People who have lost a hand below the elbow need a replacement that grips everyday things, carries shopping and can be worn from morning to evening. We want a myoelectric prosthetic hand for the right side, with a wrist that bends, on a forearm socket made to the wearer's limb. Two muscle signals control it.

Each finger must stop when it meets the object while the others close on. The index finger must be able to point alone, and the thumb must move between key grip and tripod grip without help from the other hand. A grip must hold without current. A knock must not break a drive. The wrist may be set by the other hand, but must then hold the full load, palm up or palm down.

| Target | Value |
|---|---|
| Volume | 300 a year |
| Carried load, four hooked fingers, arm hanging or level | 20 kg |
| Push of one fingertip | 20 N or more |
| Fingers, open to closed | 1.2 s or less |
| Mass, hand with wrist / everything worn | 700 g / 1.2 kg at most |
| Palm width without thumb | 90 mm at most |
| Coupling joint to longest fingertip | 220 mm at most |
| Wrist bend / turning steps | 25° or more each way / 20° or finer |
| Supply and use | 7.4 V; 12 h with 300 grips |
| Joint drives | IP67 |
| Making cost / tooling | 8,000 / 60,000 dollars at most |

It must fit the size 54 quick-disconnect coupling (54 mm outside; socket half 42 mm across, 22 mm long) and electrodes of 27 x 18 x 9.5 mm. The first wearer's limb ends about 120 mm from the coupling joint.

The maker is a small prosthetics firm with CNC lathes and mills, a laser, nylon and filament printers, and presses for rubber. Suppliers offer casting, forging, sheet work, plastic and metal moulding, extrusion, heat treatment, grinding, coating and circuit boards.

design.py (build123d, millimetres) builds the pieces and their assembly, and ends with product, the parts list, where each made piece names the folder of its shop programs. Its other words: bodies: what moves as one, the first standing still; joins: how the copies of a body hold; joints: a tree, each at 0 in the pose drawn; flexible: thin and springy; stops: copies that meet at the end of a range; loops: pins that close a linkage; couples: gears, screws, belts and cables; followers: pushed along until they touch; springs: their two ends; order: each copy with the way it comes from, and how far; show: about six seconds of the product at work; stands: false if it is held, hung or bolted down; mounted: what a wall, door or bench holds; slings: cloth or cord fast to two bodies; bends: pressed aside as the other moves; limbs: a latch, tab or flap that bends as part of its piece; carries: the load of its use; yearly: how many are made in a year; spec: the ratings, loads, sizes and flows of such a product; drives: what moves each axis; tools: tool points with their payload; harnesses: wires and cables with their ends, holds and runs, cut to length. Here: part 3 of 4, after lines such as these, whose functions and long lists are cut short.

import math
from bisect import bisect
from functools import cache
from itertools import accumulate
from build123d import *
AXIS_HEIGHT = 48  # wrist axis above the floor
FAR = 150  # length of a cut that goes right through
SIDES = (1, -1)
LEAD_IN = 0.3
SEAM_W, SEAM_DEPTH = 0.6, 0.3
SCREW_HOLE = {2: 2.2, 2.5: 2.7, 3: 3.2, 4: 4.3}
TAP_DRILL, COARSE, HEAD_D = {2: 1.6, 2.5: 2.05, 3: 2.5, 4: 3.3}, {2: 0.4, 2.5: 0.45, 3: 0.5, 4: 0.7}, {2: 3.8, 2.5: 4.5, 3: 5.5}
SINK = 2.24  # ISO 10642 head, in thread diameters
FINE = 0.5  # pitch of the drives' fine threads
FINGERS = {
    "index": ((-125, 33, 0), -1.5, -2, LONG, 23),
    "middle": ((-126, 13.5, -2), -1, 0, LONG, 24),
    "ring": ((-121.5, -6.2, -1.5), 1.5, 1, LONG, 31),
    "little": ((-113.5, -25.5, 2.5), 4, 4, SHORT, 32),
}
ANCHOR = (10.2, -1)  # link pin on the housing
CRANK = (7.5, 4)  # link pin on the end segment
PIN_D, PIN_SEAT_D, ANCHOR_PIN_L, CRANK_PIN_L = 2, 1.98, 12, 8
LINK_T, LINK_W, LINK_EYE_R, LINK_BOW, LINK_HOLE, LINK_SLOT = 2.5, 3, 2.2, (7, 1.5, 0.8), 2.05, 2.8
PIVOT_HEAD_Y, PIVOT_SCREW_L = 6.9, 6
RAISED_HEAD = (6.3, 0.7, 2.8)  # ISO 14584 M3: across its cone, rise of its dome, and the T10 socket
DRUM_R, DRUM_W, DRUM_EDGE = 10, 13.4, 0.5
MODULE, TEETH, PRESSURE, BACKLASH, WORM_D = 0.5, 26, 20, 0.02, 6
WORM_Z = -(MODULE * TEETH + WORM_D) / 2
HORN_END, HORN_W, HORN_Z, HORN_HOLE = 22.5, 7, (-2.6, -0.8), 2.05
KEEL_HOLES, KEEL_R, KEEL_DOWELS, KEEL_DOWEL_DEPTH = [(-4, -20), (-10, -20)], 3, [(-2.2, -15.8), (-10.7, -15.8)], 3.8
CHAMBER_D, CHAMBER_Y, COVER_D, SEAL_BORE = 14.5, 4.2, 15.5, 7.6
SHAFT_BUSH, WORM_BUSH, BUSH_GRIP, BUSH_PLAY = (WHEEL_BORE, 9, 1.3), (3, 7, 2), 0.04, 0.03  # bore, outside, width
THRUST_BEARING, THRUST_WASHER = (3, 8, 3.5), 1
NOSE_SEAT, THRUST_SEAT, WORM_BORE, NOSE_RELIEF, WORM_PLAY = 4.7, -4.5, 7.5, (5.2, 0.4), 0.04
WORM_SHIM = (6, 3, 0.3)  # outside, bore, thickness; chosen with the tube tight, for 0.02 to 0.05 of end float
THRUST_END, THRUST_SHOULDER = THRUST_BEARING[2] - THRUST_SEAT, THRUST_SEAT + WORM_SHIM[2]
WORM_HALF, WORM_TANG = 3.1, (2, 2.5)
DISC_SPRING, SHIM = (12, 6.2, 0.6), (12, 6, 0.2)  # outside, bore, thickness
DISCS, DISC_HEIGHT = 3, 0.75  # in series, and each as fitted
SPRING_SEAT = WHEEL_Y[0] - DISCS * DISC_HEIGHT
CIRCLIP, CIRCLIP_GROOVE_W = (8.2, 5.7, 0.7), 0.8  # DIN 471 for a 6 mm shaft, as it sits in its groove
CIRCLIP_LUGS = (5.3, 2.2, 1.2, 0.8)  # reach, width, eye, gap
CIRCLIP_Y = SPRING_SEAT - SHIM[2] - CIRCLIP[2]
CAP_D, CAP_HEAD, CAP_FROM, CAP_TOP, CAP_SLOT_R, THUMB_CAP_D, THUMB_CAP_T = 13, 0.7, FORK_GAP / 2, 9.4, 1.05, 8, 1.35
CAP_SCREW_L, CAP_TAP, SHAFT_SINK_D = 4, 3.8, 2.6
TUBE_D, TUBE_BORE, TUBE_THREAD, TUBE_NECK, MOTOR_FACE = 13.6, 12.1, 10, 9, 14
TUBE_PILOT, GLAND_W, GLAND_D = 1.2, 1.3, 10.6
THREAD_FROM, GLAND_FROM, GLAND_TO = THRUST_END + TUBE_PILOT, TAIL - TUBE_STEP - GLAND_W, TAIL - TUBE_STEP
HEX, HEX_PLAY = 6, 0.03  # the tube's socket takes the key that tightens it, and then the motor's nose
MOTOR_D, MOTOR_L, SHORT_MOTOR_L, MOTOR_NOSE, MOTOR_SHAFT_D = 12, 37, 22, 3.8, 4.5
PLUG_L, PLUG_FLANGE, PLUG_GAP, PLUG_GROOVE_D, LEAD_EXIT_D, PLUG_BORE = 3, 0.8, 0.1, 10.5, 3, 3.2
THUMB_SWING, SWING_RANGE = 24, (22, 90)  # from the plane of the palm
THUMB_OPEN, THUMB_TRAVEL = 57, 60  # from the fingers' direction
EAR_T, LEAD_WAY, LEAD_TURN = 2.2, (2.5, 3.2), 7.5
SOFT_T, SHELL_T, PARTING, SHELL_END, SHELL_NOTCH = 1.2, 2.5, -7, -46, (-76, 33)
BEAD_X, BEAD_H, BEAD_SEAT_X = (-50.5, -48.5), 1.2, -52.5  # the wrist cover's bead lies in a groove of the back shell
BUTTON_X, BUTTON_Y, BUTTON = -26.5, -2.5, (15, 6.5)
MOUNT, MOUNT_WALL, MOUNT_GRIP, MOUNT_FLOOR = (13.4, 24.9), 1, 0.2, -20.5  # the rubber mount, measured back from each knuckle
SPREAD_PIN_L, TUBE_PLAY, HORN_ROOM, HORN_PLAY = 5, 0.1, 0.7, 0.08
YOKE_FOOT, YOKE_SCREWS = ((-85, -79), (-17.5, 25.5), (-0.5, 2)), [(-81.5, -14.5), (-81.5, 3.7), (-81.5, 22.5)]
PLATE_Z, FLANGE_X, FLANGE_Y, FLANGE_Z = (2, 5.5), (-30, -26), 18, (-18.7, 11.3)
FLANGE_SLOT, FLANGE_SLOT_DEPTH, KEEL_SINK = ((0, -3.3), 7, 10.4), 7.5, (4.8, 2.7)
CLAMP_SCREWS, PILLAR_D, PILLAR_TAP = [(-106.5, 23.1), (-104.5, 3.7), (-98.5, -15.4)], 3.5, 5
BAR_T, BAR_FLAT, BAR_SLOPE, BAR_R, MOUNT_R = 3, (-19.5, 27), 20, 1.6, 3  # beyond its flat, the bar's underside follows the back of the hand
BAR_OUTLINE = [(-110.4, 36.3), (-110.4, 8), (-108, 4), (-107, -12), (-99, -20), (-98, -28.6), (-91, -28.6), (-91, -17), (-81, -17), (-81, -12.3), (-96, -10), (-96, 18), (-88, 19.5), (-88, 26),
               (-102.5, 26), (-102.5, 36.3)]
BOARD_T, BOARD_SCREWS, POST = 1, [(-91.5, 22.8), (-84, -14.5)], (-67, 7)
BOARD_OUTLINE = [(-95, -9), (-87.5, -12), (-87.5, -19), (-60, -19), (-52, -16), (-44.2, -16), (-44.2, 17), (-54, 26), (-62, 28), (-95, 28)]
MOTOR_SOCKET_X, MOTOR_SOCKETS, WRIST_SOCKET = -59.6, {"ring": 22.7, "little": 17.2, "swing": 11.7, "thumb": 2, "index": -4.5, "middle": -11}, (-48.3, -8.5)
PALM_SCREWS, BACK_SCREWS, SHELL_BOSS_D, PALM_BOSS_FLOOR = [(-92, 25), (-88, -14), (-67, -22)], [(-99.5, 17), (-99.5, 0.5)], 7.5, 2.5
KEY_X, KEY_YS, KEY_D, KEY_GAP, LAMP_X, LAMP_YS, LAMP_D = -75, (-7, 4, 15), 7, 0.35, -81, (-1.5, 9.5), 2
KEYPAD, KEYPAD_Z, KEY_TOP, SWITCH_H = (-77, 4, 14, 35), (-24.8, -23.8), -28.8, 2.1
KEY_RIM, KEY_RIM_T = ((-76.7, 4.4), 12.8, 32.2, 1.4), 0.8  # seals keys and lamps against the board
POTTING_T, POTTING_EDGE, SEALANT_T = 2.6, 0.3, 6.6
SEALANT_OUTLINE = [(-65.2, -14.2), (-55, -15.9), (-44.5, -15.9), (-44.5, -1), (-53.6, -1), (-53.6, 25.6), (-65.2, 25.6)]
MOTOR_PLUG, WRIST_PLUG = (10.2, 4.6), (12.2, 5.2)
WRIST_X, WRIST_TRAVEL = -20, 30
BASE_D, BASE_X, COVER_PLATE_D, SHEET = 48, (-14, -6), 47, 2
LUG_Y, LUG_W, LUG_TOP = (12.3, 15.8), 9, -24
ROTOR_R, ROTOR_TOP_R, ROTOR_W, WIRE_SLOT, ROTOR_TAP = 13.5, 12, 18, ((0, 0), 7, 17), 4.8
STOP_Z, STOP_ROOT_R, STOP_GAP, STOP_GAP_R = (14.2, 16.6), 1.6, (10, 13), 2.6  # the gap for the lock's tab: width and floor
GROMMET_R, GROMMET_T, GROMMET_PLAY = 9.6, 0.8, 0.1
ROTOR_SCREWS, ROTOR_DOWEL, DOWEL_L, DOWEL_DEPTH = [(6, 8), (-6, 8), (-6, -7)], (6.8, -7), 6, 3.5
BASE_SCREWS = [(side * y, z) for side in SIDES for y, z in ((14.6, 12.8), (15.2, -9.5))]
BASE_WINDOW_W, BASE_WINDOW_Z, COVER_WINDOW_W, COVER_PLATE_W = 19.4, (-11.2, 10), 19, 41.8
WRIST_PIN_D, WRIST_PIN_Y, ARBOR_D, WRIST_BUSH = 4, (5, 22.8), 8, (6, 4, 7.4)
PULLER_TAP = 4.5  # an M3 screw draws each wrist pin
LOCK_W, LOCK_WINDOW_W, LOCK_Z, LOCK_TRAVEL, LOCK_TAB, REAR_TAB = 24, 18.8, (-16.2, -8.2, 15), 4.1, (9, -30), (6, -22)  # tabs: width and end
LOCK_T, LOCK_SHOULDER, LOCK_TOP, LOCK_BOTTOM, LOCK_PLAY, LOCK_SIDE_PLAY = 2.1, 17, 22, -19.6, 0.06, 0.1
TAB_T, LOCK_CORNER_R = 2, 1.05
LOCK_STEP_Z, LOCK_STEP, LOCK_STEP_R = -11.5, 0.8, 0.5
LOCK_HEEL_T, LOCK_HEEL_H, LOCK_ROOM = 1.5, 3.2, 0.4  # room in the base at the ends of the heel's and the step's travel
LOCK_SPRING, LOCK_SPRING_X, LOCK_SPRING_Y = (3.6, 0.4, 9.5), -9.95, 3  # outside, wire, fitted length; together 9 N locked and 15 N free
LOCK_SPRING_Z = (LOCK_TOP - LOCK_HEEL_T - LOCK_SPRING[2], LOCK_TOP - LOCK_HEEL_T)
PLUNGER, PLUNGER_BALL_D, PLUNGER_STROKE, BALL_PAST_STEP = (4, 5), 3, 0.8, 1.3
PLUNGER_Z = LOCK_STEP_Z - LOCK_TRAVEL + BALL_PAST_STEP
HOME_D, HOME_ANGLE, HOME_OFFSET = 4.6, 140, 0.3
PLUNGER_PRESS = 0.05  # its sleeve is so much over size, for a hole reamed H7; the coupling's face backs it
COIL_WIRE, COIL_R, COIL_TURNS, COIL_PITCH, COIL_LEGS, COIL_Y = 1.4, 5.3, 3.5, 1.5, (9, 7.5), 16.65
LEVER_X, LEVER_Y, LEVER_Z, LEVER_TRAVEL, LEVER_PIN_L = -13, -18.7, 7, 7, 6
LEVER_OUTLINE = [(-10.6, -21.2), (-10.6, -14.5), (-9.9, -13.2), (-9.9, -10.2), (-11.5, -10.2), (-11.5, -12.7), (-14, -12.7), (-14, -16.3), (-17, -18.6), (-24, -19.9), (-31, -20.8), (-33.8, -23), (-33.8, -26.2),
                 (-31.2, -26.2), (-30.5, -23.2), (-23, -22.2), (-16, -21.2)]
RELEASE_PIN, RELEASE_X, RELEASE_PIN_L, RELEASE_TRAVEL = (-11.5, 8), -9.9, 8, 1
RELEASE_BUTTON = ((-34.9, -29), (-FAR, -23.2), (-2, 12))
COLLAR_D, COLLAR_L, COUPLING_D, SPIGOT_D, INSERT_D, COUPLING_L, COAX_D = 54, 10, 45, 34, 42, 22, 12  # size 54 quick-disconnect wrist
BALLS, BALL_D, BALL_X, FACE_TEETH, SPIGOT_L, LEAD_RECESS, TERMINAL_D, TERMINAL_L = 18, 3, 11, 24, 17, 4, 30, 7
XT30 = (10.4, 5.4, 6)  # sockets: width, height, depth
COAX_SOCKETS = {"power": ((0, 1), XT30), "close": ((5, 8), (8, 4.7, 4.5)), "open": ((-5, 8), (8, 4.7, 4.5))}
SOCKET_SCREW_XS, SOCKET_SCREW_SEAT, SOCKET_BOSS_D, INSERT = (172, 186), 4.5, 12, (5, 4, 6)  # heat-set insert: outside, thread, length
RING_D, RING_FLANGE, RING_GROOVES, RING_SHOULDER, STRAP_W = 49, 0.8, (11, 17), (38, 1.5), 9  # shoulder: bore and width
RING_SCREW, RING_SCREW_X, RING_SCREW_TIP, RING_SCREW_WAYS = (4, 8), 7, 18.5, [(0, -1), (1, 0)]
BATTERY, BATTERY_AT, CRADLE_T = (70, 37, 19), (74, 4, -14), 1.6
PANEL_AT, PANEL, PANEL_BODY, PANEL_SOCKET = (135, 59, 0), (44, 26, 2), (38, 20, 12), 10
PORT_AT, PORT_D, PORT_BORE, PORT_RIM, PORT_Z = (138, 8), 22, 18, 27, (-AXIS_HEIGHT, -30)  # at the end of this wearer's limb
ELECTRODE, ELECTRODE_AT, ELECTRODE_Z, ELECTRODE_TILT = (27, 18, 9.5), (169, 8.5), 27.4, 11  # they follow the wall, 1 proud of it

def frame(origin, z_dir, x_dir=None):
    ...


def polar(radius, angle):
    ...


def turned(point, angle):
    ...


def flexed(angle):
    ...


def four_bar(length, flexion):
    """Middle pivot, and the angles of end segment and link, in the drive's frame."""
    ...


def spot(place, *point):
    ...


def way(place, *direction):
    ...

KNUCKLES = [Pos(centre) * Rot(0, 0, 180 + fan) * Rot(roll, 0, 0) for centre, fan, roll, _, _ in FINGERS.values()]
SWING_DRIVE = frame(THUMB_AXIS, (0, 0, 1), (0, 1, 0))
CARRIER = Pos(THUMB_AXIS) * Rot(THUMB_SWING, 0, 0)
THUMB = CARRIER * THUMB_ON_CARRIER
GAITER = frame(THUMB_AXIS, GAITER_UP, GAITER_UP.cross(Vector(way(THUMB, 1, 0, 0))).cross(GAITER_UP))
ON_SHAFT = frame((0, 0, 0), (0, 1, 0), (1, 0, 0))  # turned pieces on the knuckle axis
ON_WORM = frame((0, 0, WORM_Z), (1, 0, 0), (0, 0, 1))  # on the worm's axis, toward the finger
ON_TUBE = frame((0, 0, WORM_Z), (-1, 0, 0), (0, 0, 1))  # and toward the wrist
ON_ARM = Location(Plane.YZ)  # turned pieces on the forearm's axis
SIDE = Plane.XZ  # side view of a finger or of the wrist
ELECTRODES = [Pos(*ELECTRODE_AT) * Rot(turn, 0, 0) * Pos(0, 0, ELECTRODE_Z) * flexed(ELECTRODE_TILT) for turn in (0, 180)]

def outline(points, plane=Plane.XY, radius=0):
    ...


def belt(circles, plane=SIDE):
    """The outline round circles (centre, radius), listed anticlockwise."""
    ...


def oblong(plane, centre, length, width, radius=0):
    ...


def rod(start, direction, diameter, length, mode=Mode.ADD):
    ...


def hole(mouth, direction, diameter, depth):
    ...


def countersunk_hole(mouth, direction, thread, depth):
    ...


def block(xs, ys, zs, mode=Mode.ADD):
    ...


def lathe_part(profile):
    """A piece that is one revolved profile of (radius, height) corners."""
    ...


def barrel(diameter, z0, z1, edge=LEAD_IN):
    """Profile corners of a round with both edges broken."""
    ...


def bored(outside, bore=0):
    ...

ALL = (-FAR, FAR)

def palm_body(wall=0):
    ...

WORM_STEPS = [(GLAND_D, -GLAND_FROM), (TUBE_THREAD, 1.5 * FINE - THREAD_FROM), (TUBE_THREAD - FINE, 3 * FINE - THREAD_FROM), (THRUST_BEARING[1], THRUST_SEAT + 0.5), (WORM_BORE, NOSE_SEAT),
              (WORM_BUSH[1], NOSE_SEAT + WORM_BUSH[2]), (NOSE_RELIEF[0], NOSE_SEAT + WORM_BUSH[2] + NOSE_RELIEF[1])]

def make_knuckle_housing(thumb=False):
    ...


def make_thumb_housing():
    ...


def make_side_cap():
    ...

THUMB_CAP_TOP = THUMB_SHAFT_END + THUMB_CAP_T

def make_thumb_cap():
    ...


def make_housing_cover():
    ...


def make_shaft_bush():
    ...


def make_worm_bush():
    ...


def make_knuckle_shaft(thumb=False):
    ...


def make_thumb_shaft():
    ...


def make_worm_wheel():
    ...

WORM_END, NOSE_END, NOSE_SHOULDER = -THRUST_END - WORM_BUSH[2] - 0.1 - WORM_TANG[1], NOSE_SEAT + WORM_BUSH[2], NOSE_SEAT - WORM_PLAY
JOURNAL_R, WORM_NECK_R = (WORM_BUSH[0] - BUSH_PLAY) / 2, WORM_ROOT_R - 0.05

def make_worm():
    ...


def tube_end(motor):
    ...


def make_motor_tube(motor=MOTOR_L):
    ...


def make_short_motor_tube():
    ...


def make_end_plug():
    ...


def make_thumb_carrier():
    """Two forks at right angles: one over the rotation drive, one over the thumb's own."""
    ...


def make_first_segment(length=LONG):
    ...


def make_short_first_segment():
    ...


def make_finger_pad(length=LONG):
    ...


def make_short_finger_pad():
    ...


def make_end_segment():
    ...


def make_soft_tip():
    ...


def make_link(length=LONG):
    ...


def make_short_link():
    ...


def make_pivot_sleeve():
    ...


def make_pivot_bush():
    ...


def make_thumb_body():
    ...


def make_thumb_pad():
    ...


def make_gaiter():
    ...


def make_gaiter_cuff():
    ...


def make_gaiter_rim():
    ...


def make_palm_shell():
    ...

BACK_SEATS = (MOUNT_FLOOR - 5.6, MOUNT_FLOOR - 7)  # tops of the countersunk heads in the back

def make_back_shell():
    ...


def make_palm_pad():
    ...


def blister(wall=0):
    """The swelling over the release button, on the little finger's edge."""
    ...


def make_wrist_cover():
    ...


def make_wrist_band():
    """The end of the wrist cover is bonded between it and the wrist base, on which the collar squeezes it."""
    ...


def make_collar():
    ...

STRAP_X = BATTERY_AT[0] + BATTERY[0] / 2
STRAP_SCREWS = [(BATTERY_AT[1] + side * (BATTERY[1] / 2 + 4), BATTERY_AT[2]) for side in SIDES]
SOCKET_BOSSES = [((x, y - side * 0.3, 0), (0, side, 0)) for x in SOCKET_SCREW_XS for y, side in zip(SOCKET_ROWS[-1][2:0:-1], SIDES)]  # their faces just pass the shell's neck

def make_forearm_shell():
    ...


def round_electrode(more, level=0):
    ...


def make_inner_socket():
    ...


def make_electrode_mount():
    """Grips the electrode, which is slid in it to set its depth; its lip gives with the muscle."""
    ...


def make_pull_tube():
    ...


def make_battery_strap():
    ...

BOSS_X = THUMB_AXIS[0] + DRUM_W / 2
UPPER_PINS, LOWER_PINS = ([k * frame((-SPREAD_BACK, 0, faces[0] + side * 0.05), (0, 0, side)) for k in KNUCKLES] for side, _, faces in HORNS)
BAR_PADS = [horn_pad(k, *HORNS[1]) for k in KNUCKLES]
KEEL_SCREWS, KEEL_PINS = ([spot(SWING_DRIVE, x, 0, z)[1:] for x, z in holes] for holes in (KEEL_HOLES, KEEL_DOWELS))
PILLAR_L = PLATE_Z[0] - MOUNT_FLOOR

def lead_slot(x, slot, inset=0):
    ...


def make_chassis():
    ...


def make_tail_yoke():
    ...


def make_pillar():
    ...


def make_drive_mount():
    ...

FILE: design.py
def bar_blank(more=0):
    """The clamp bar before its top is cut down round the pads."""
    under, (run, rise) = MOUNT_FLOOR - BAR_T - more, polar(30, BAR_SLOPE)
    with BuildPart() as part:
        extrude(outline([(BAR_FLAT[0] - run, under + rise), *((y, under) for y in BAR_FLAT), (BAR_FLAT[1] + run, under + rise)], Plane.YZ), -FAR)
        with BuildSketch(Plane.XY.offset(max(z for *_, z in BAR_PADS))):
            add(outline(BAR_OUTLINE, radius=BAR_R))
            if more:
                offset(amount=more)
        extrude(amount=-PILLAR_L, mode=Mode.INTERSECT)
    return part.part


def bar_pad(x, y):
    return oblong(Plane.XY, (x - HORN_W / 2, y), 2 * HORN_W, HORN_W)


def make_clamp_bar():
    with BuildPart() as part:
        block(ALL, ALL, (-FAR, MOUNT_FLOOR))
        for x, y, z in BAR_PADS:
            extrude(Pos(0, 0, z) * bar_pad(x, y), -PILLAR_L)
        add(bar_blank(), mode=Mode.INTERSECT)
        for pin in LOWER_PINS:
            hole(pin.position, way(pin, 0, 0, 1), PIN_SEAT_D, 12)
        for x, y in CLAMP_SCREWS:
            countersunk_hole((x, y, MOUNT_FLOOR - BAR_T), (0, 0, 1), 2, BAR_T)
        for x, y in BOARD_SCREWS + BACK_SCREWS:
            hole((x, y, MOUNT_FLOOR), (0, 0, -1), 2, BAR_T)
    return part.part


def make_main_board():
    with BuildPart() as part:
        extrude(outline(BOARD_OUTLINE), BOARD_T)
        with Locations(*BOARD_SCREWS, POST):
            Hole(SCREW_HOLE[2] / 2)
    return part.part


def make_board_potting():
    """Poured over the chips, with the keys' field and the screw seats dammed off."""
    with BuildPart() as part:
        with BuildSketch(Plane.XY.offset(MOUNT_FLOOR)):
            add(outline(BOARD_OUTLINE))
            offset(amount=-POTTING_EDGE)
            for dam in (outline(BAR_OUTLINE, radius=BAR_R), oblong(Plane.XY, *KEY_RIM)):
                offset(dam, POTTING_EDGE, mode=Mode.SUBTRACT)
            with Locations(POST):
                Circle(3, mode=Mode.SUBTRACT)
        extrude(amount=-POTTING_T)
        add(palm_body(SHELL_T + BEAD_H + POTTING_EDGE), mode=Mode.INTERSECT)
    return part.solids().sort_by(SortBy.VOLUME)[-1]

def make_plug_sealant():
    """Run over the mated plugs, and peeled off for service. It also fills the room round their wires"""
    top = Plane.XY.offset(MOUNT_FLOOR + BOARD_T)
    with BuildPart() as part:
        extrude(outline(SEALANT_OUTLINE, top, 1.5), SEALANT_T)
        for y in MOTOR_SOCKETS.values():
            extrude(oblong(top, (MOTOR_SOCKET_X, y), *MOTOR_PLUG), SEALANT_T, mode=Mode.SUBTRACT)
        extrude(oblong(top, WRIST_SOCKET, 10, WRIST_PLUG[0]), WRIST_PLUG[1], mode=Mode.SUBTRACT)
    return part.part


def make_keypad():
    with BuildPart() as part:
        extrude(oblong(Plane.XY.offset(KEYPAD_Z[0]), KEYPAD[:2], *KEYPAD[2:], 3), KEYPAD_Z[1] - KEYPAD_Z[0])
        for y in KEY_YS:
            rod((KEY_X, y, KEY_TOP), (0, 0, 1), KEY_D, KEYPAD_Z[0] - KEY_TOP)
            rod((KEY_X, y, KEYPAD_Z[1]), (0, 0, 1), 2.5, MOUNT_FLOOR - SWITCH_H - KEY_GAP - KEYPAD_Z[1])
        fillet(part.edges().group_by(Axis.Z)[0], 0.8)
        for y in LAMP_YS:
            rod((LAMP_X, y, KEY_TOP + 1), (0, 0, 1), LAMP_D, KEYPAD_Z[0] - KEY_TOP - 1)
        with BuildSketch(Plane.XY.offset(KEYPAD_Z[1])):
            add(oblong(Plane.XY, *KEY_RIM))
            offset(amount=-KEY_RIM_T, mode=Mode.SUBTRACT)
        extrude(amount=MOUNT_FLOOR - KEYPAD_Z[1] + 0.3)
    return part.part


# ---------------------------------------------------------------- wrist
BASE_TOP = Plane.YZ.offset(BASE_X[0])
LOCK_X = BASE_X[0] + LOCK_T
LOCK_BAR_X = LOCK_X + LOCK_STEP
HOME_SLOPE = math.radians(90 - HOME_ANGLE / 2)
HOME_DEPTH = HOME_D / 2 * math.tan(HOME_SLOPE)
BALL_SUNK = HOME_DEPTH - HOME_OFFSET * math.tan(HOME_SLOPE) - PLUNGER_BALL_D / 2 * (1 / math.cos(HOME_SLOPE) - 1)
SPRING_POCKET = LOCK_SPRING_X + LOCK_SPRING[0] / 2 + 0.1 - BASE_X[0]
BAR_POCKET, BAR_POCKET_R = LOCK_T + LOCK_STEP + LOCK_PLAY, 2.1
BAR_POCKET_Z = (LOCK_Z[0] - LOCK_TRAVEL, LOCK_STEP_Z + LOCK_ROOM + BAR_POCKET_R)
LEVER_MID = LEVER_Z + SHEET / 2
# Pockets in the wrist base: centre (y, z), size in y and z, corner radius, depth
BASE_POCKETS = {
    "lock plate": ((0, (LOCK_Z[0] - LOCK_TRAVEL + LOCK_SHOULDER) / 2), LOCK_W + 2 * LOCK_SIDE_PLAY, LOCK_SHOULDER - LOCK_Z[0] + LOCK_TRAVEL, 2.1, LOCK_T + LOCK_PLAY),
    "lock tab": ((0, BASE_D / 2 - 3), LOCK_TAB[0] + 2 * LOCK_CORNER_R + 0.2, 14, 2.1, LOCK_T + LOCK_PLAY),
    "lock bar": ((0, sum(BAR_POCKET_Z) / 2), LOCK_W + 2 * LOCK_SIDE_PLAY, BAR_POCKET_Z[1] - BAR_POCKET_Z[0], BAR_POCKET_R, BAR_POCKET),
    "rear tab": ((0, 4 - BASE_D / 2), REAR_TAB[0] + 2 * LOCK_CORNER_R, 16, 2.1, BAR_POCKET),
    "window": ((0, sum(BASE_WINDOW_Z) / 2), BASE_WINDOW_W, BASE_WINDOW_Z[1] - BASE_WINDOW_Z[0], 2.1, BASE_X[1] - BASE_X[0]),
    "lock heel": ((0, LOCK_TOP - (LOCK_HEEL_T + LOCK_TRAVEL) / 2), LOCK_TAB[0] + 2 * LOCK_CORNER_R + 0.2, LOCK_HEEL_T + LOCK_TRAVEL + 2 * LOCK_ROOM, LOCK_CORNER_R, SPRING_POCKET),
    **{f"lock spring {k}": ((side * LOCK_SPRING_Y, sum(LOCK_SPRING_Z) / 2), LOCK_SPRING[0] + 0.4, LOCK_SPRING[2], LOCK_CORNER_R, SPRING_POCKET) for k, side in enumerate(SIDES, 1)},
    **{f"spring seat {k}": ((side * LOCK_SPRING_Y, LOCK_SPRING_Z[0] + 0.85), LOCK_SPRING[0] + 1.5, 1.7, 0.85, SPRING_POCKET) for k, side in enumerate(SIDES, 1)},
    "lever": ((LEVER_Y + 2, LEVER_MID), 18, SHEET + 0.3, 1.15, 5.3),
    "lever pin": ((LEVER_Y, LEVER_MID), PIN_D + 0.05, LEVER_PIN_L + PIN_D + 0.1, 1.1, PIN_D + 0.05),
}


def make_wrist_base():
    with BuildPart() as part:
        rod((BASE_X[0], 0, 0), (1, 0, 0), BASE_D, BASE_X[1] - BASE_X[0])
        for side in SIDES:
            block((LUG_TOP, BASE_X[0]), [side * y for y in LUG_Y], (-LUG_W / 2, LUG_W / 2))
        hole((WRIST_X, -BASE_D / 2, 0), (0, 1, 0), WRIST_PIN_D, BASE_D)
        for *shape, depth in BASE_POCKETS.values():
            extrude(oblong(BASE_TOP, *shape), depth, mode=Mode.SUBTRACT)
        for y, z in BASE_SCREWS:
            hole((BASE_X[0], y, z), (1, 0, 0), SCREW_HOLE[3], 10)
        hole((BASE_X[0], 0, PLUNGER_Z), (1, 0, 0), PLUNGER[0], 10)
        hole((BASE_X[0], *RELEASE_PIN), (1, 0, 0), SCREW_HOLE[2], 10)
    return part.part


def cover_plate_outline():
    """One of two, of which the other is turned over."""
    with BuildSketch() as sketch:
        Circle(COVER_PLATE_D / 2)
        add(outline([(REAR_TAB[0] / 2 + 0.5, -FAR), (COVER_PLATE_W / 2, -FAR), (COVER_PLATE_W / 2, FAR), (STOP_GAP[0] / 2, FAR), (STOP_GAP[0] / 2, 0), (REAR_TAB[0] / 2 + 0.5, 0)]), mode=Mode.INTERSECT)
        RectangleRounded(COVER_WINDOW_W, 2 * STOP_Z[0], 0.5, mode=Mode.SUBTRACT)
        for y, z, width in ((LUG_Y[0] - 0.2, 0, LUG_W + 0.6), (-LEVER_Y - 2.6, LEVER_MID, SHEET + 0.5)):  # notches for lug and spring, and for the release lever
            with Locations((y, z)):
                Rectangle(BASE_D, width, align=(Align.MIN, Align.CENTER), mode=Mode.SUBTRACT)
        with Locations(*BASE_SCREWS[:2]):
            Circle(SCREW_HOLE[3] / 2, mode=Mode.SUBTRACT)
    return sketch.sketch


def make_cover_plate():
    with BuildPart() as part:
        extrude(cover_plate_outline(), SHEET)
    return part.part


def rotor_outline():
    """Larger round the lock's slots than under its bridge, with a stop ear above and below."""
    face, land = FLANGE_X[1] - WRIST_X, BASE_X[0] - SHEET - WRIST_X
    foot, tip = (turned((land, z), WRIST_TRAVEL) for z in (0, STOP_Z[1]))
    ear = [foot, tip, (face, tip[1])]
    with BuildSketch(SIDE) as sketch:
        Circle(ROTOR_R)
        Rectangle(FAR, FAR, align=(Align.CENTER, Align.MIN), mode=Mode.SUBTRACT)
        Circle(ROTOR_TOP_R)
        add(outline([(0, 0), (ROTOR_R, 0), polar(ROTOR_TOP_R, math.degrees(math.acos(ROTOR_TOP_R / ROTOR_R)))]))
        add(outline(ear + [(x, -z) for x, z in ear[::-1]]))
        split(bisect_by=Plane.YZ.offset(face))
        fillet([v for v in sketch.vertices() if tip[0] + 0.1 < v.X < -1], STOP_ROOT_R)
    return sketch.sketch


def ear_gaps():
    """Between the upper ears for the lock's tab, and in the lower ear for a screw of the thumb's drive."""
    (y, z), size = min(KEEL_SCREWS), STOP_GAP[0]
    return [oblong(Plane.YZ, centre, size, size, STOP_GAP_R) for centre in ((0, STOP_GAP[1] + size / 2), (y - STOP_GAP_R + size / 2, z + STOP_GAP_R - size / 2))]


def lock_slots():
    slot = oblong(SIDE, (LOCK_X - LOCK_T / 2 - WRIST_X, LOCK_Z[1] - 3), LOCK_T + LOCK_PLAY, 8.2, LOCK_T)
    return [Rot(0, angle, 0) * slot for angle in (-WRIST_TRAVEL, 0, WRIST_TRAVEL)]


def make_wrist_rotor():
    face = FLANGE_X[1] - WRIST_X
    with BuildPart() as part:
        extrude(rotor_outline(), ROTOR_W / 2, both=True)
        for slot in (*lock_slots(), *ear_gaps()):
            extrude(slot, ROTOR_W, both=True, mode=Mode.SUBTRACT)
        extrude(lead_slot(0, WIRE_SLOT), 20, both=True, mode=Mode.SUBTRACT)
        hole((0, -ROTOR_W, 0), (0, 1, 0), WRIST_BUSH[0], 2 * ROTOR_W)
        for y, z in ROTOR_SCREWS:
            hole((face, y, z), (1, 0, 0), 2.5, ROTOR_TAP)
            hole((face, y, z), (1, 0, 0), TAP_DRILL[2.5], ROTOR_TAP + 0.8)
        hole((face, *ROTOR_DOWEL), (1, 0, 0), PIN_D + 0.05, DOWEL_DEPTH)
    return part.part


def make_lead_grommet():
    """Lines the wrist lead's way through rotor and flange."""
    with BuildPart() as part:
        extrude(lead_slot(FLANGE_X[1], WIRE_SLOT, GROMMET_PLAY), 20)
        extrude(belt([((WRIST_X, 0), GROMMET_R), ((FLANGE_X[0], 0), GROMMET_R)]), ROTOR_W, both=True, mode=Mode.INTERSECT)
        extrude(lead_slot(FLANGE_X[1], FLANGE_SLOT, GROMMET_PLAY), -5)
        extrude(lead_slot(FLANGE_X[1] + GROMMET_T, WIRE_SLOT, GROMMET_PLAY + GROMMET_T), 20, mode=Mode.SUBTRACT)
        extrude(lead_slot(WRIST_X, FLANGE_SLOT, GROMMET_PLAY + GROMMET_T), -20, mode=Mode.SUBTRACT)
    return part.part


WRIST_BUSH_PROFILE = [*barrel(WRIST_BUSH[0] + 0.04, ROTOR_W / 2 - WRIST_BUSH[1], 0)[:2], (WRIST_BUSH[0] / 2 + 0.02, ROTOR_W / 2), (WRIST_BUSH[2] / 2, ROTOR_W / 2), *barrel(WRIST_BUSH[2], 0, LUG_Y[0] - 0.08)[2:]]
WRIST_PIN = [*barrel(WRIST_PIN_D - 0.04, WRIST_PIN_Y[0], 0)[:2], (WRIST_PIN_D / 2 - 0.02, LUG_Y[0]), (WRIST_PIN_D / 2 + 0.015, LUG_Y[0] + LEAD_IN), (WRIST_PIN_D / 2 + 0.015, LUG_Y[1]), (ARBOR_D / 2, LUG_Y[1]),
             (ARBOR_D / 2, WRIST_PIN_Y[1]), (COIL_R, WRIST_PIN_Y[1]), *barrel(2 * COIL_R, 0, WRIST_PIN_Y[1] + 0.7)[2:]]


def make_wrist_bush():
    return lathe_part(bored(WRIST_BUSH_PROFILE, WRIST_PIN_D))


def make_wrist_pin():
    with BuildPart() as part:
        revolve(outline(bored(WRIST_PIN), SIDE), Axis.Z)
        hole((0, 0, WRIST_PIN[-1][1]), (0, 0, -1), 3, PULLER_TAP)
        hole((0, 0, WRIST_PIN[-1][1]), (0, 0, -1), TAP_DRILL[3], PULLER_TAP + 1)
    return part.part


def lock_plate_outline():
    with BuildSketch() as sketch:
        add(oblong(Plane.XY, ((LOCK_Z[0] + LOCK_SHOULDER) / 2, 0), LOCK_SHOULDER - LOCK_Z[0], LOCK_W, 2.2))
        for end, (width, _) in ((LOCK_TOP, LOCK_TAB), (LOCK_BOTTOM, REAR_TAB)):
            add(oblong(Plane.XY, (end / 2, 0), abs(end), width))
        fillet([v for v in sketch.vertices() if LOCK_BOTTOM + 1 < v.X < LOCK_TOP - 1 and abs(v.Y) < LOCK_TAB[0]], LOCK_CORNER_R)
    return sketch.sketch


def lock_window():
    """Its lower edge is the bolt, which runs straight out past the rotor's sides."""
    with BuildSketch() as sketch:
        half, relief = LOCK_WINDOW_W / 2, ROTOR_W / 2 + LOCK_CORNER_R
        corners = [(LOCK_Z[1], relief), (LOCK_Z[1] + 2.2, relief), (LOCK_Z[1] + 4, half), (LOCK_Z[2], half)]
        add(outline(corners + [(z, -y) for z, y in corners[::-1]], radius=LOCK_CORNER_R))
    return sketch.sketch


def lock_bar():
    """Under the plate, from the step with its round root to the rear end."""
    root = LOCK_STEP_Z + LOCK_STEP_R
    with BuildPart() as part:
        with BuildSketch(SIDE):
            add(outline([(root, 0), (-FAR, 0), (-FAR, -LOCK_STEP), (LOCK_STEP_Z, -LOCK_STEP), (LOCK_STEP_Z, -LOCK_STEP_R)]))
            with Locations((root, -LOCK_STEP_R)):
                Circle(LOCK_STEP_R, mode=Mode.SUBTRACT)
        extrude(amount=LOCK_W, both=True)
        extrude(lock_plate_outline(), LOCK_T, both=True, mode=Mode.INTERSECT)
    return part.part


# The two tabs that stand up from the lock plate, and the heel under it: from and to along it, across it, and in height
LOCK_TABS = [((end, end - side * TAB_T), (-width / 2, width / 2), (0, LOCK_X - reach)) for side, end, (width, reach) in zip(SIDES, (LOCK_TOP, LOCK_BOTTOM), (LOCK_TAB, REAR_TAB))]
LOCK_HEEL = ((LOCK_TOP, LOCK_TOP - LOCK_HEEL_T), LOCK_TABS[0][1], (0, -LOCK_HEEL_H))


def make_lock_plate():
    with BuildPart() as part:
        extrude(lock_plate_outline() - lock_window(), LOCK_T)
        chamfer([edge for face in part.faces().filter_by(Axis.Z) for edge in face.inner_wires()[0].edges()], LEAD_IN)
        add(lock_bar())
        for tab in (*LOCK_TABS, LOCK_HEEL):
            block(*tab)
        with Locations((PLUNGER_Z - HOME_OFFSET, 0, -LOCK_STEP)):
            Cone(HOME_D / 2, 0, HOME_DEPTH, align=(Align.CENTER, Align.CENTER, Align.MIN), mode=Mode.SUBTRACT)
        hole((LOCK_TOP, 0, LOCK_X - BUTTON_X), (-1, 0, 0), 2, TAB_T)
    return part.part


def make_lock_button():
    with BuildPart() as part:
        extrude(oblong(Plane.XY.offset(LOCK_TOP - 0.7), (BUTTON_X, BUTTON_Y + 1.3), BUTTON[1], BUTTON[0] - 0.4, BUTTON[1]), 6)
        rod((0, 0, 0), (-1, 0, 0), BASE_D, FAR, Mode.INTERSECT)
        block(ALL, (-LOCK_TAB[0] / 2 - 0.15, LOCK_TAB[0] / 2 + 0.15), (0, LOCK_TOP), Mode.SUBTRACT)
        countersunk_hole((BUTTON_X, 0, BASE_D / 2), (0, 0, -1), 2, 3)
    return part.part


def make_lock_spring():
    outside, wire, length = LOCK_SPRING
    return lathe_part(bored([(outside / 2, 0), (outside / 2, length)], outside - 2 * wire))


def make_centring_spring():
    """Wound left-handed; free, its legs stand COIL_FREE degrees further apart."""
    steps = round(COIL_TURNS * 12)
    coil = [(*polar(COIL_R, -30 * k), COIL_PITCH * k / 12) for k in range(steps + 1)]
    legs = [[(end[0], length * k / 4, end[2]) for k in range(1, 5)] for end, length in zip((coil[0], coil[-1]), COIL_LEGS)]
    with BuildPart() as part:
        with BuildLine():
            path = Spline(*legs[0][::-1], *coil, *legs[1])
        with BuildSketch(Plane(path @ 0, z_dir=path % 0)):
            Circle(COIL_WIRE / 2)
        sweep()
    return part.part


def make_release_lever():
    with BuildPart() as part:
        extrude(outline(LEVER_OUTLINE, radius=0.5), SHEET)
        with Locations((LEVER_X, LEVER_Y)):
            Hole(LINK_HOLE / 2)
    return part.part


def make_release_button():
    with BuildPart() as part:
        add(blister(SOFT_T + 0.25))
        block(*RELEASE_BUTTON, Mode.INTERSECT)
        with BuildSketch(Plane.XY.offset(LEVER_Z - 0.05)):
            add(outline(LEVER_OUTLINE))
            offset(amount=0.05, kind=Kind.INTERSECTION)
        extrude(amount=SHEET + 0.1, mode=Mode.SUBTRACT)
    return part.part


RING_L = COUPLING_L + RING_SHOULDER[1]
RING_SCREWS = [((a * RING_SCREW_TIP, b * RING_SCREW_TIP, RING_SCREW_X), (a, b, 0)) for a, b in RING_SCREW_WAYS]  # tip, and the way out
LAMINATION_RING = [*barrel(COLLAR_D, 0, 0, 0.2)[:2], (COLLAR_D / 2, RING_FLANGE), (RING_D / 2, RING_FLANGE),
                   *(corner for z in RING_GROOVES for corner in ((RING_D / 2, z), (RING_D / 2 - 1, z), (RING_D / 2 - 1, z + 3), (RING_D / 2, z + 3))), *barrel(RING_D, 0, RING_L, 0.8)[2:]]
RING_BORE = [(INSERT_D / 2 + LEAD_IN, 0), (INSERT_D / 2, LEAD_IN), (INSERT_D / 2, COUPLING_L), (RING_SHOULDER[0] / 2, COUPLING_L), (RING_SHOULDER[0] / 2, RING_L)]


def make_lamination_ring():
    with BuildPart() as part:
        revolve(outline(LAMINATION_RING + RING_BORE[::-1], SIDE), Axis.Z)
        for screw in RING_SCREWS:
            hole(*screw, *RING_SCREW)
    return part.part


# ---------------------------------------------------------------- bought parts
def make_thrust_bearing():
    """The housing washer, with the balls in their cage."""
    bore, outside, width = THRUST_BEARING
    cage = [(outside / 2 - 0.4, THRUST_WASHER), (outside / 2 - 0.4, width - THRUST_WASHER)]
    return lathe_part(bored(cage + barrel(outside, width - THRUST_WASHER, width, 0.1), bore + 0.2))


def make_thrust_bearing_washer():
    return lathe_part(bored(barrel(THRUST_BEARING[1] - 0.2, 0, THRUST_WASHER, 0.1), THRUST_BEARING[0]))


def make_o_ring(bore, cord=1):
    with BuildPart() as part:
        Torus((bore + cord) / 2, cord / 2)
    return part.part


def make_dowel(diameter, length):
    return lathe_part(bored(barrel(diameter, 0, length, diameter / 10)))


@cache
def make_screw(kind, thread, length):
    r = thread / 2
    head = {"ISO10642": [(r, (1 - SINK) * r), (SINK * r, 0)], "ISO4762": [(r, 0), (HEAD_D.get(thread, 0) / 2, 0), *barrel(HEAD_D.get(thread, 0), 0, thread, 0.2)[2:]],
            "ISO4026": barrel(thread, -length, 0, thread / 10)[2:], "TAPPING": [(r, 0), (1.9 * r, 0), (1.9 * r, r), (1.3 * r, 1.65 * r)]}[kind]
    with BuildPart() as part:
        revolve(outline(bored([*barrel(thread, -length, 0, thread / 10)[:2], *head]), SIDE), Axis.Z)
        with BuildSketch(Plane.XY.offset(head[-1][1])):
            RegularPolygon(0.65 * r, 6, major_radius=False)
        extrude(amount=-0.4 * thread, mode=Mode.SUBTRACT)
    return part.part


def make_pivot_screw():
    across, rise, socket = RAISED_HEAD
    with BuildPart() as part:
        with BuildSketch(SIDE):
            with BuildLine():
                Polyline((0, rise), (0, -PIVOT_SCREW_L), *barrel(3, -PIVOT_SCREW_L, 0)[:2], (1.5, 1.5 - across / 2), (across / 2, 0))
                TangentArc((0, rise), (across / 2, 0), tangent=(1, 0))
            make_face()
        revolve(axis=Axis.Z)
        with BuildSketch(Plane.XY.offset(rise)):
            Circle(socket / 2)
            with PolarLocations(0.54 * socket, 6):
                Circle(0.18 * socket, mode=Mode.SUBTRACT)
        extrude(amount=-socket / 2, mode=Mode.SUBTRACT)
    return part.part


def make_lock_plunger():
    with BuildPart() as part:
        revolve(outline(bored(barrel(PLUNGER[0] + PLUNGER_PRESS, 0, PLUNGER[1] - 0.4, 0.2) + [(PLUNGER_BALL_D / 2, PLUNGER[1])]), SIDE), Axis.Z)
        hole((0, 0, 0), (0, 0, 1), PLUNGER_BALL_D + 0.04, PLUNGER_BALL_D)
    return part.part


def make_lock_plunger_ball():
    with BuildPart() as part:
        Sphere(PLUNGER_BALL_D / 2, align=(Align.CENTER, Align.CENTER, Align.MIN))
    return part.part


def make_disc_spring():
    outside, bore, thickness = DISC_SPRING
    return lathe_part([(bore / 2, -0.02), (outside / 2, DISC_HEIGHT - thickness), (outside / 2, DISC_HEIGHT), (bore / 2, thickness - 0.02)])


def make_ring(outside, bore, height):
    return lathe_part(bored([(outside / 2, 0), (outside / 2, height)], bore))


def make_clutch_circlip():
    outside, bore, thickness = CIRCLIP
    reach, width, eye, gap = CIRCLIP_LUGS
    with BuildPart() as part:
        with BuildSketch():
            Circle(outside / 2)
            add(oblong(Plane.XY, (reach / 2, 0), reach, 2 * width + gap, 1))
            Circle(bore / 2, mode=Mode.SUBTRACT)
            Rectangle(reach, gap, align=(Align.MIN, Align.CENTER), mode=Mode.SUBTRACT)
            with Locations((reach - width / 2, 0)), GridLocations(0, width + gap, 1, 2):
                Circle(eye / 2, mode=Mode.SUBTRACT)
        extrude(amount=thickness)
    return part.part


def make_gearmotor(length):
    """Case of motor, planetary head and encoder, with a hexagon nose, and the potted sleeve of its leads."""
    back = MOTOR_FACE + length
    seams = [corner for z in (MOTOR_FACE + length // 3, back - 4) for corner in ((MOTOR_D / 2, z - 0.2), (MOTOR_D / 2 - 0.2, z), (MOTOR_D / 2, z + 0.2))]
    with BuildPart() as part:
        revolve(outline(bored([*barrel(MOTOR_D, MOTOR_FACE, 0)[:2], *seams, *barrel(MOTOR_D, 0, back)[2:], (LEAD_EXIT_D / 2, back), (LEAD_EXIT_D / 2, tube_end(length) + PLUG_FLANGE)]), SIDE), Axis.Z)
        with BuildSketch(Plane.XY.offset(MOTOR_FACE)):
            RegularPolygon(HEX / 2, 6, major_radius=False)
        extrude(amount=-MOTOR_NOSE)
        hole((0, 0, 0), (0, 0, 1), MOTOR_SHAFT_D + 0.04, MOTOR_FACE + 2.05)
    return part.part


def make_gearmotor_shaft():
    """Hollow, for the worm's tang."""
    with BuildPart() as part:
        revolve(outline(bored(barrel(MOTOR_SHAFT_D, MOTOR_FACE - MOTOR_NOSE, MOTOR_FACE + 2, 0.2)), SIDE), Axis.Z)
        with BuildSketch():
            Circle(JOURNAL_R + 0.1)
            Rectangle(MOTOR_SHAFT_D, WORM_TANG[0] + 0.05, mode=Mode.INTERSECT)
        extrude(amount=0.3 - WORM_END, mode=Mode.SUBTRACT)
    return part.part


def make_coupling_hand_half():
    with BuildPart() as part:
        revolve(outline(bored([*barrel(COUPLING_D, BASE_X[1], -0.05), (SPIGOT_D / 2, -0.05), *barrel(SPIGOT_D, 0, SPIGOT_L, 0.8)[2:]]), SIDE), Axis.Z)
        with Locations((0, 0, BALL_X)), PolarLocations(SPIGOT_D / 2 - BALL_D / 4, BALLS):
            Sphere(BALL_D / 2, rotation=(0, 0, 180))
        with Locations((0, 0, SPIGOT_L)), PolarLocations(SPIGOT_D / 2 - 3, FACE_TEETH):
            Box(8, 1.2, 1.2, rotation=(45, 0, 0), mode=Mode.SUBTRACT)
        hole((0, 0, SPIGOT_L), (0, 0, -1), COAX_D + 0.05, SPIGOT_L - 1)
        hole((0, 0, BASE_X[1]), (0, 0, 1), COAX_D, LEAD_RECESS)
        hole((*RELEASE_PIN, BASE_X[1]), (0, 0, 1), PIN_D + 0.04, RELEASE_PIN_L + RELEASE_X + RELEASE_TRAVEL - BASE_X[1])
        for point in BASE_SCREWS:
            hole((*point, BASE_X[1]), (0, 0, 1), 3, 5)
    return part.part


def make_coupling_socket_half():
    with BuildPart() as part:
        revolve(outline(bored(barrel(INSERT_D - 0.05, 0, COUPLING_L, 0.6)), SIDE), Axis.Z)
        for screw in RING_SCREWS:
            hole(*screw, RING_SCREW[0] + 0.05, RING_SCREW[1])
        hole((0, 0, 0), (0, 0, 1), SPIGOT_D + 0.06, SPIGOT_L + 0.02)
        with Locations((0, 0, BALL_X)):
            Torus(SPIGOT_D / 2 - BALL_D / 4, BALL_D / 2 + 0.03, mode=Mode.SUBTRACT)
        rod((0, 0, 1.5), (0, 0, 1), COAX_D, SPIGOT_L)
        rod((0, 0, COUPLING_L), (0, 0, 1), TERMINAL_D, TERMINAL_L)
        for (y, z), size in COAX_SOCKETS.values():
            extrude(oblong(Plane.XY.offset(COUPLING_L + TERMINAL_L), (y, z), *size[:2]), -size[2], mode=Mode.SUBTRACT)
    return part.part


def make_battery():
    with BuildPart() as part:
        extrude(oblong(Plane.YZ, (0, 0), *BATTERY[1:], 4.5), BATTERY[0] / 2, both=True)
    return part.part


def make_switch_panel():
    with BuildPart() as part:
        extrude(oblong(Plane.XY, (0, 0), *PANEL[:2], 4), PANEL[2])
        fillet(part.edges().group_by(Axis.Z)[-1], 0.8)
        extrude(oblong(Plane.XY, (0, 0), *PANEL_BODY[:2], 2), -PANEL_BODY[2])
        hole((-10, 0, PANEL[2]), (0, 0, -1), 17, SEAM_W)  # power button in its ring
        rod((-10, 0, 0), (0, 0, 1), 13, PANEL[2] + 0.8)
        hole((11, 0, PANEL[2]), (0, 0, -1), 10, 1.5)  # magnetic charging socket and its centre contact
        rod((11, 0, 0), (0, 0, 1), 3, 1.2)
        extrude(oblong(Plane.XY.offset(-PANEL_BODY[2]), (-PANEL_SOCKET, 0), *XT30[:2]), XT30[2], mode=Mode.SUBTRACT)
    return part.part


def make_electrode():
    with BuildPart() as part:
        extrude(round_electrode(0), ELECTRODE[2])
        fillet(part.edges().group_by(Axis.Z)[0], 1)
        with GridLocations(9, 0, 3, 1):
            Box(4, 12, 1)
    return part.part


# ---------------------------------------------------------------- where the copies lie
HAND = Pos(0, 0, AXIS_HEIGHT)
POSES = [flexion for *_, flexion in FINGERS.values()]
LINKAGES = [four_bar(length, flexion) for *_, length, flexion in FINGERS.values()]
# Drives 1 to 4 are the fingers', 5 flexes the thumb and 6 swings it
DRIVES = [HAND * place for place in (*KNUCKLES, THUMB * Rot(0, 0, 180), SWING_DRIVE)]
SHAFT_ANGLES = [*POSES, 90 - THUMB_OPEN, THUMB_SWING]
SHAFTS = [drive * flexed(angle) for drive, angle in zip(DRIVES, SHAFT_ANGLES)]
WORMS = [drive * ON_WORM * Rot(0, 0, -TEETH * angle) for drive, angle in zip(DRIVES, SHAFT_ANGLES)]
TUBES = [drive * ON_TUBE for drive in DRIVES]
MOTOR_LENGTHS = [MOTOR_L] * 5 + [SHORT_MOTOR_L]
PLUGS = [tube * Pos(0, 0, tube_end(length)) for tube, length in zip(TUBES, MOTOR_LENGTHS)]
ENDS = [drive * Pos(pivot[0], 0, pivot[1]) * flexed(angle) for drive, (pivot, angle, _) in zip(DRIVES, LINKAGES)]
LINKS = [drive * Pos(ANCHOR[0], LINK_T / 2, ANCHOR[1]) * flexed(angle) * Rot(90, 0, 0) for drive, (_, _, angle) in zip(DRIVES, LINKAGES)]
WRIST = HAND * Pos(WRIST_X, 0, 0)
FLIP = Rot(180, 0, 0)


def both_sides(places, out=0):
    """Frames on both ends of each place's Y axis, with Z pointing outward."""
    return [place * turn * ON_SHAFT * Pos(0, 0, out) for place in places for turn in (Rot(), FLIP)]


def stacked(shafts):
    """Disc springs in series: the first stands on its inner edge, and every second one is turned over."""
    return [shaft * ON_SHAFT * Pos(0, 0, SPRING_SEAT + (k + k % 2) * DISC_HEIGHT) * Rot(180 * (k % 2), 0, 0) for shaft in shafts for k in range(DISCS)]


def screws(points, height, direction=1):
    return [HAND * frame((x, y, height), (0, 0, direction)) for x, y in points]


def axial_screws(points, x, direction):
    return [HAND * frame((x, y, z), (direction, 0, 0)) for y, z in points]


def copies(piece, places):
    return [place * piece for place in places]


if __name__ == "__main__":
    worm_seats = [seat for drive in DRIVES for seat in (drive * ON_WORM * Pos(0, 0, NOSE_SEAT), drive * ON_TUBE * Pos(0, 0, THRUST_END))]
    thrust_seats = [tube * Pos(0, 0, -THRUST_SEAT) for tube in TUBES]
    assembly = Compound(children=[
        HAND * make_forearm_shell(),  # Forearm shell-1
        HAND * make_inner_socket(),  # Inner socket-1
        *copies(make_ring(*INSERT[:2], -INSERT[2]), [HAND * frame(*boss) for boss in SOCKET_BOSSES]),  # Socket insert
        *copies(make_screw("ISO10642", INSERT[1], 10), [HAND * frame(*boss) * Pos(0, 0, SOCKET_SCREW_SEAT) for boss in SOCKET_BOSSES]),  # Socket screw
        HAND * Pos(*PORT_AT) * make_pull_tube(),  # Pull tube-1
        HAND * Pos(BATTERY_AT) * make_battery(),  # Battery-1
        HAND * Pos(STRAP_X, 0, 0) * ON_ARM * make_battery_strap(),  # Battery strap-1
        *copies(make_screw("TAPPING", 2.9, 9.5), axial_screws(STRAP_SCREWS, STRAP_X + SHEET, 1)),  # Strap screw
        HAND * Pos(PANEL_AT) * ON_SHAFT * make_switch_panel(),  # Switch panel-1
        *copies(make_electrode(), [HAND * place for place in ELECTRODES]),  # Electrode
        *copies(make_electrode_mount(), [HAND * place for place in ELECTRODES]),  # Electrode mount
        HAND * ON_ARM * make_lamination_ring(),  # Lamination ring-1
        *copies(make_screw("ISO4026", *RING_SCREW), [HAND * ON_ARM * frame(*screw) * Pos(0, 0, RING_SCREW[1]) for screw in RING_SCREWS]),  # Ring screw
        HAND * ON_ARM * make_coupling_socket_half(),  # Coupling socket half-1
        HAND * ON_ARM * make_coupling_hand_half(),  # Coupling hand half-1
        HAND * Pos(RELEASE_X, *RELEASE_PIN) * ON_ARM * make_dowel(PIN_D, RELEASE_PIN_L),  # Coupling release pin-1
        HAND * ON_ARM * make_collar(),  # Collar-1
        HAND * ON_ARM * make_wrist_band(),  # Wrist band-1
        HAND * make_wrist_base(),  # Wrist base-1
        HAND * frame((LOCK_X, 0, 0), (-1, 0, 0), (0, 0, 1)) * make_lock_plate(),  # Lock plate-1
        *copies(make_lock_spring(), [HAND * Pos(LOCK_SPRING_X, side * LOCK_SPRING_Y, LOCK_SPRING_Z[0]) for side in SIDES]),  # Lock spring
        HAND * Pos(LOCK_BAR_X + LOCK_PLAY, 0, PLUNGER_Z) * ON_ARM * make_lock_plunger(),  # Lock plunger-1
        HAND * Pos(LOCK_BAR_X - BALL_SUNK, 0, PLUNGER_Z) * ON_ARM * make_lock_plunger_ball(),  # Lock plunger ball-1
        HAND * make_lock_button(),  # Lock button-1

        HAND * Pos(BUTTON_X, 0, BASE_D / 2) * make_screw("ISO10642", 2, 4),  # Button screw-1
        HAND * Pos(0, 0, LEVER_Z) * make_release_lever(),  # Release lever-1
        HAND * Pos(LEVER_X, LEVER_Y, LEVER_MID - LEVER_PIN_L / 2) * make_dowel(PIN_D, LEVER_PIN_L),  # Lever pin-1
        HAND * make_release_button(),  # Release button-1
        *copies(make_cover_plate(), [HAND * Pos(BASE_X[0] - SHEET / 2, 0, 0) * Rot(0, 0, turn) * ON_ARM * Pos(0, 0, -SHEET / 2) for turn in (0, 180)]),  # Cover plate
        *copies(make_screw("ISO4762", 3, 14), axial_screws(BASE_SCREWS, BASE_X[0] - SHEET, -1)),  # Base screw
        WRIST * make_wrist_rotor(),  # Wrist rotor-1
        HAND * make_lead_grommet(),  # Lead grommet-1
        *copies(make_wrist_bush(), both_sides([WRIST])),  # Wrist bush
        *copies(make_wrist_pin(), both_sides([WRIST])),  # Wrist pin
        *copies(make_centring_spring(), [place * Rot(0, 0, 180) for place in both_sides([WRIST], COIL_Y)]),  # Centring spring
        HAND * make_chassis(),  # Chassis-1
        HAND * Pos(FLANGE_X[1] - DOWEL_L / 2, *ROTOR_DOWEL) * ON_ARM * make_dowel(PIN_D, DOWEL_L),  # Rotor dowel-1
        *copies(make_screw("ISO4762", 2.5, 8), axial_screws(ROTOR_SCREWS, FLANGE_X[0], -1)),  # Rotor screw
        *copies(make_screw("ISO4762", 2.5, 12), axial_screws(KEEL_SCREWS, FLANGE_X[1] - KEEL_SINK[1], 1)),  # Keel screw
        *copies(make_dowel(PIN_D, DOWEL_L), axial_screws(KEEL_PINS, BOSS_X - DOWEL_L / 2, 1)),  # Keel dowel
        *copies(make_dowel(PIN_D, SPREAD_PIN_L), [HAND * pin for pin in UPPER_PINS + LOWER_PINS]),  # Spread pin
        HAND * make_drive_mount(),  # Drive mount-1
        HAND * make_tail_yoke(),  # Tail yoke-1
        *copies(make_screw("ISO4762", 2, 6), screws(YOKE_SCREWS, YOKE_FOOT[2][0], -1)),  # Yoke screw
        *copies(make_pillar(), screws(CLAMP_SCREWS, MOUNT_FLOOR) + screws([POST], MOUNT_FLOOR + BOARD_T)),  # Pillar
        *copies(make_screw("ISO10642", 2, 6), screws([*CLAMP_SCREWS, POST], PLATE_Z[1]) + screws(CLAMP_SCREWS, MOUNT_FLOOR - BAR_T, -1)),  # Pillar screw
        HAND * make_clamp_bar(),  # Clamp bar-1
        HAND * Pos(0, 0, MOUNT_FLOOR) * make_main_board(),  # Main board-1
        *copies(make_screw("ISO4762", 2, 4), screws(BOARD_SCREWS, MOUNT_FLOOR + BOARD_T)),  # Board screw
        HAND * make_board_potting(),  # Board potting-1
        HAND * make_plug_sealant(),  # Plug sealant-1
        HAND * make_keypad(),  # Keypad-1
        HAND * make_back_shell(),  # Back shell-1
        *copies(make_screw("ISO10642", 2, 5), screws(BACK_SCREWS, BACK_SEATS[0], -1)),  # Back screw
        *copies(make_screw("ISO10642", 2, 12), screws([POST], BACK_SEATS[1], -1)),  # Long back screw
        HAND * make_palm_shell(),  # Palm shell-1
        *copies(make_screw("ISO4762", 2.5, 6), screws(PALM_SCREWS, PLATE_Z[1] + PALM_BOSS_FLOOR)),  # Palm screw
        HAND * make_palm_pad(),  # Palm pad-1
        HAND * make_wrist_cover(),  # Wrist cover-1
        *copies(make_knuckle_housing(), DRIVES[:4]),  # Knuckle housing
        *copies(make_thumb_housing(), DRIVES[4:]),  # Thumb housing
        *copies(make_housing_cover(), [drive * ON_SHAFT for drive in DRIVES]),  # Housing cover
        *copies(make_knuckle_shaft(), [shaft * ON_SHAFT for shaft in SHAFTS[:4]]),  # Knuckle shaft
        *copies(make_thumb_shaft(), [shaft * ON_SHAFT for shaft in SHAFTS[4:]]),  # Thumb shaft
        *copies(make_worm_wheel(), [shaft * ON_SHAFT for shaft in SHAFTS]),  # Worm wheel
        *copies(make_ring(*SHIM), [shaft * ON_SHAFT * Pos(0, 0, SPRING_SEAT - SHIM[2]) for shaft in SHAFTS]),  # Clutch shim
        *copies(make_disc_spring(), stacked(SHAFTS)),  # Disc spring
        *copies(make_clutch_circlip(), [shaft * ON_SHAFT * Pos(0, 0, CIRCLIP_Y) for shaft in SHAFTS]),  # Clutch circlip
        *copies(make_shaft_bush(), both_sides(DRIVES, CHAMBER_Y)),  # Shaft bush
        *copies(make_o_ring(SHAFT_BUSH[0]), both_sides(DRIVES, (DRUM_W - GLAND_W) / 2)),  # Shaft seal
        *copies(make_worm(), WORMS),  # Worm
        *copies(make_ring(*WORM_SHIM), [worm * Pos(0, 0, THRUST_SEAT) for worm in WORMS]),  # Worm shim
        *copies(make_worm_bush(), worm_seats),  # Worm bush
        *copies(make_thrust_bearing(), thrust_seats),  # Thrust bearing
        *copies(make_thrust_bearing_washer(), thrust_seats),  # Thrust bearing washer
        *copies(make_motor_tube(), TUBES[:5]),  # Motor tube
        TUBES[5] * make_short_motor_tube(),  # Short motor tube-1
        *copies(make_o_ring(9), [tube * Pos(0, 0, GLAND_FROM + GLAND_W / 2) for tube in TUBES]),  # Tube seal
        *copies(make_gearmotor(MOTOR_L), TUBES[:4]),  # Finger gearmotor
        TUBES[4] * make_gearmotor(MOTOR_L),  # Thumb gearmotor-1
        TUBES[5] * make_gearmotor(SHORT_MOTOR_L),  # Swing gearmotor-1
        *copies(make_gearmotor_shaft(), [worm * FLIP for worm in WORMS[:4]]),  # Finger gearmotor shaft
        WORMS[4] * FLIP * make_gearmotor_shaft(),  # Thumb gearmotor shaft-1
        WORMS[5] * FLIP * make_gearmotor_shaft(),  # Swing gearmotor shaft-1
        *copies(make_end_plug(), PLUGS),  # End plug
        *copies(make_o_ring(PLUG_GROOVE_D), [plug * Pos(0, 0, -PLUG_L / 2) for plug in PLUGS]),  # Plug seal
        *copies(make_first_segment(), SHAFTS[:3]),  # First segment
        SHAFTS[3] * make_short_first_segment(),  # Short first segment-1
        *copies(make_finger_pad(), SHAFTS[:3]),  # Finger pad
        SHAFTS[3] * make_short_finger_pad(),  # Short finger pad-1
        *copies(make_side_cap(), both_sides(SHAFTS[:4])),  # Side cap
        *copies(make_thumb_cap(), both_sides(SHAFTS[4:])),  # Thumb cap
        *copies(make_screw("ISO10642", 2, CAP_SCREW_L), both_sides(SHAFTS[:4], CAP_TOP) + both_sides(SHAFTS[4:], THUMB_CAP_TOP)),  # Cap screw
        *copies(make_link(), LINKS[:3]),  # Link
        LINKS[3] * make_short_link(),  # Short link-1
        *copies(make_dowel(PIN_D, ANCHOR_PIN_L), [drive * Pos(ANCHOR[0], -ANCHOR_PIN_L / 2, ANCHOR[1]) * ON_SHAFT for drive in DRIVES[:4]]),  # Anchor pin
        *copies(make_dowel(PIN_D, CRANK_PIN_L), [end * Pos(CRANK[0], -CRANK_PIN_L / 2, CRANK[1]) * ON_SHAFT for end in ENDS]),  # Crank pin
        *copies(make_end_segment(), ENDS),  # End segment
        *copies(make_soft_tip(), ENDS),  # Soft tip
        *copies(make_pivot_bush(), both_sides(ENDS)),  # Pivot bush
        *copies(make_pivot_sleeve(), [end * ON_SHAFT for end in ENDS]),  # Pivot sleeve
        *copies(make_pivot_screw(), both_sides(ENDS, PIVOT_HEAD_Y)),  # Pivot screw
        HAND * CARRIER * make_thumb_carrier(),  # Thumb carrier-1
        HAND * THUMB * make_thumb_body(),  # Thumb body-1
        *copies(make_screw("ISO10642", 2.5, 6), both_sides([DRIVES[4] * Pos(x, 0, z) for x, z in KEEL_HOLES], DRUM_W / 2 + EAR_T)),  # Thumb screw
        HAND * THUMB * make_thumb_pad(),  # Thumb pad-1
        HAND * GAITER * make_gaiter(),  # Gaiter-1
        HAND * GAITER * make_gaiter_rim(),  # Gaiter rim-1
        HAND * THUMB * make_gaiter_cuff(),  # Gaiter cuff-1
    ])


# ---------------------------------------------------------------- the product
def made(name, material, finish, **more):
    return {name: {"folder": name.lower().replace(" ", "_"), "material": material, "finish": finish, **more}}


def thread(male, diameter, start, end, pitch=None):
    start, end = ((0, 0, p) if isinstance(p, (int, float)) else p for p in (start, end))
    return {"male": male, "d": diameter, "pitch": pitch or COARSE[diameter], "from": start, "to": end}


def tube_threads():
    return [thread(True, TUBE_THREAD, THREAD_FROM, GLAND_FROM, FINE)]


def housing_threads():
    return [thread(False, TUBE_THREAD, *((end, 0, WORM_Z) for _, end in WORM_STEPS[:2]), FINE)]


def gearmotor(name, kind, grams):
    """Made to order by a motor maker, with the hexagon nose and the hollow shaft."""
    unit = {"bought": f"coreless DC motor 12 mm, 7.4 V, {kind}, with two-channel Hall encoder", "material": "steel", "finish": "stainless steel"}
    return {name: {**unit, "grams": grams}, f"{name} shaft": {**unit, "grams": 0.5}}


def named(piece, *numbers):
    return [f"{piece}-{k}" for k in numbers]


def pair(piece, k, count=2):
    return named(piece, *range(count * (k - 1) + 1, count * k + 1))


def put(what, direction=None, travel=30, **more):
    return {"put": [what] if isinstance(what, str) else what, **({"from": direction, "travel": travel} if direction else {}), **more}


def put_pair(names, place, travel=12):
    return [put(name, way(place, 0, side, 0), travel) for name, side in zip(names, SIDES)]


def put_pins(names, places):
    return [put(name, way(place, 0, 0, -1)) for name, place in zip(names, places)]


def group(name, *steps):
    return {"group": name, "steps": list(steps)}


def at(*point):
    return spot(HAND, *point)


NYLON, RUBBER, ALLOY, BLACK, SOFT_BLACK, GREY = "PA12", "rubber CR", "aluminium 7075-T6", "#26272a plastic", "#303134 rubber", "#505256 rubber"
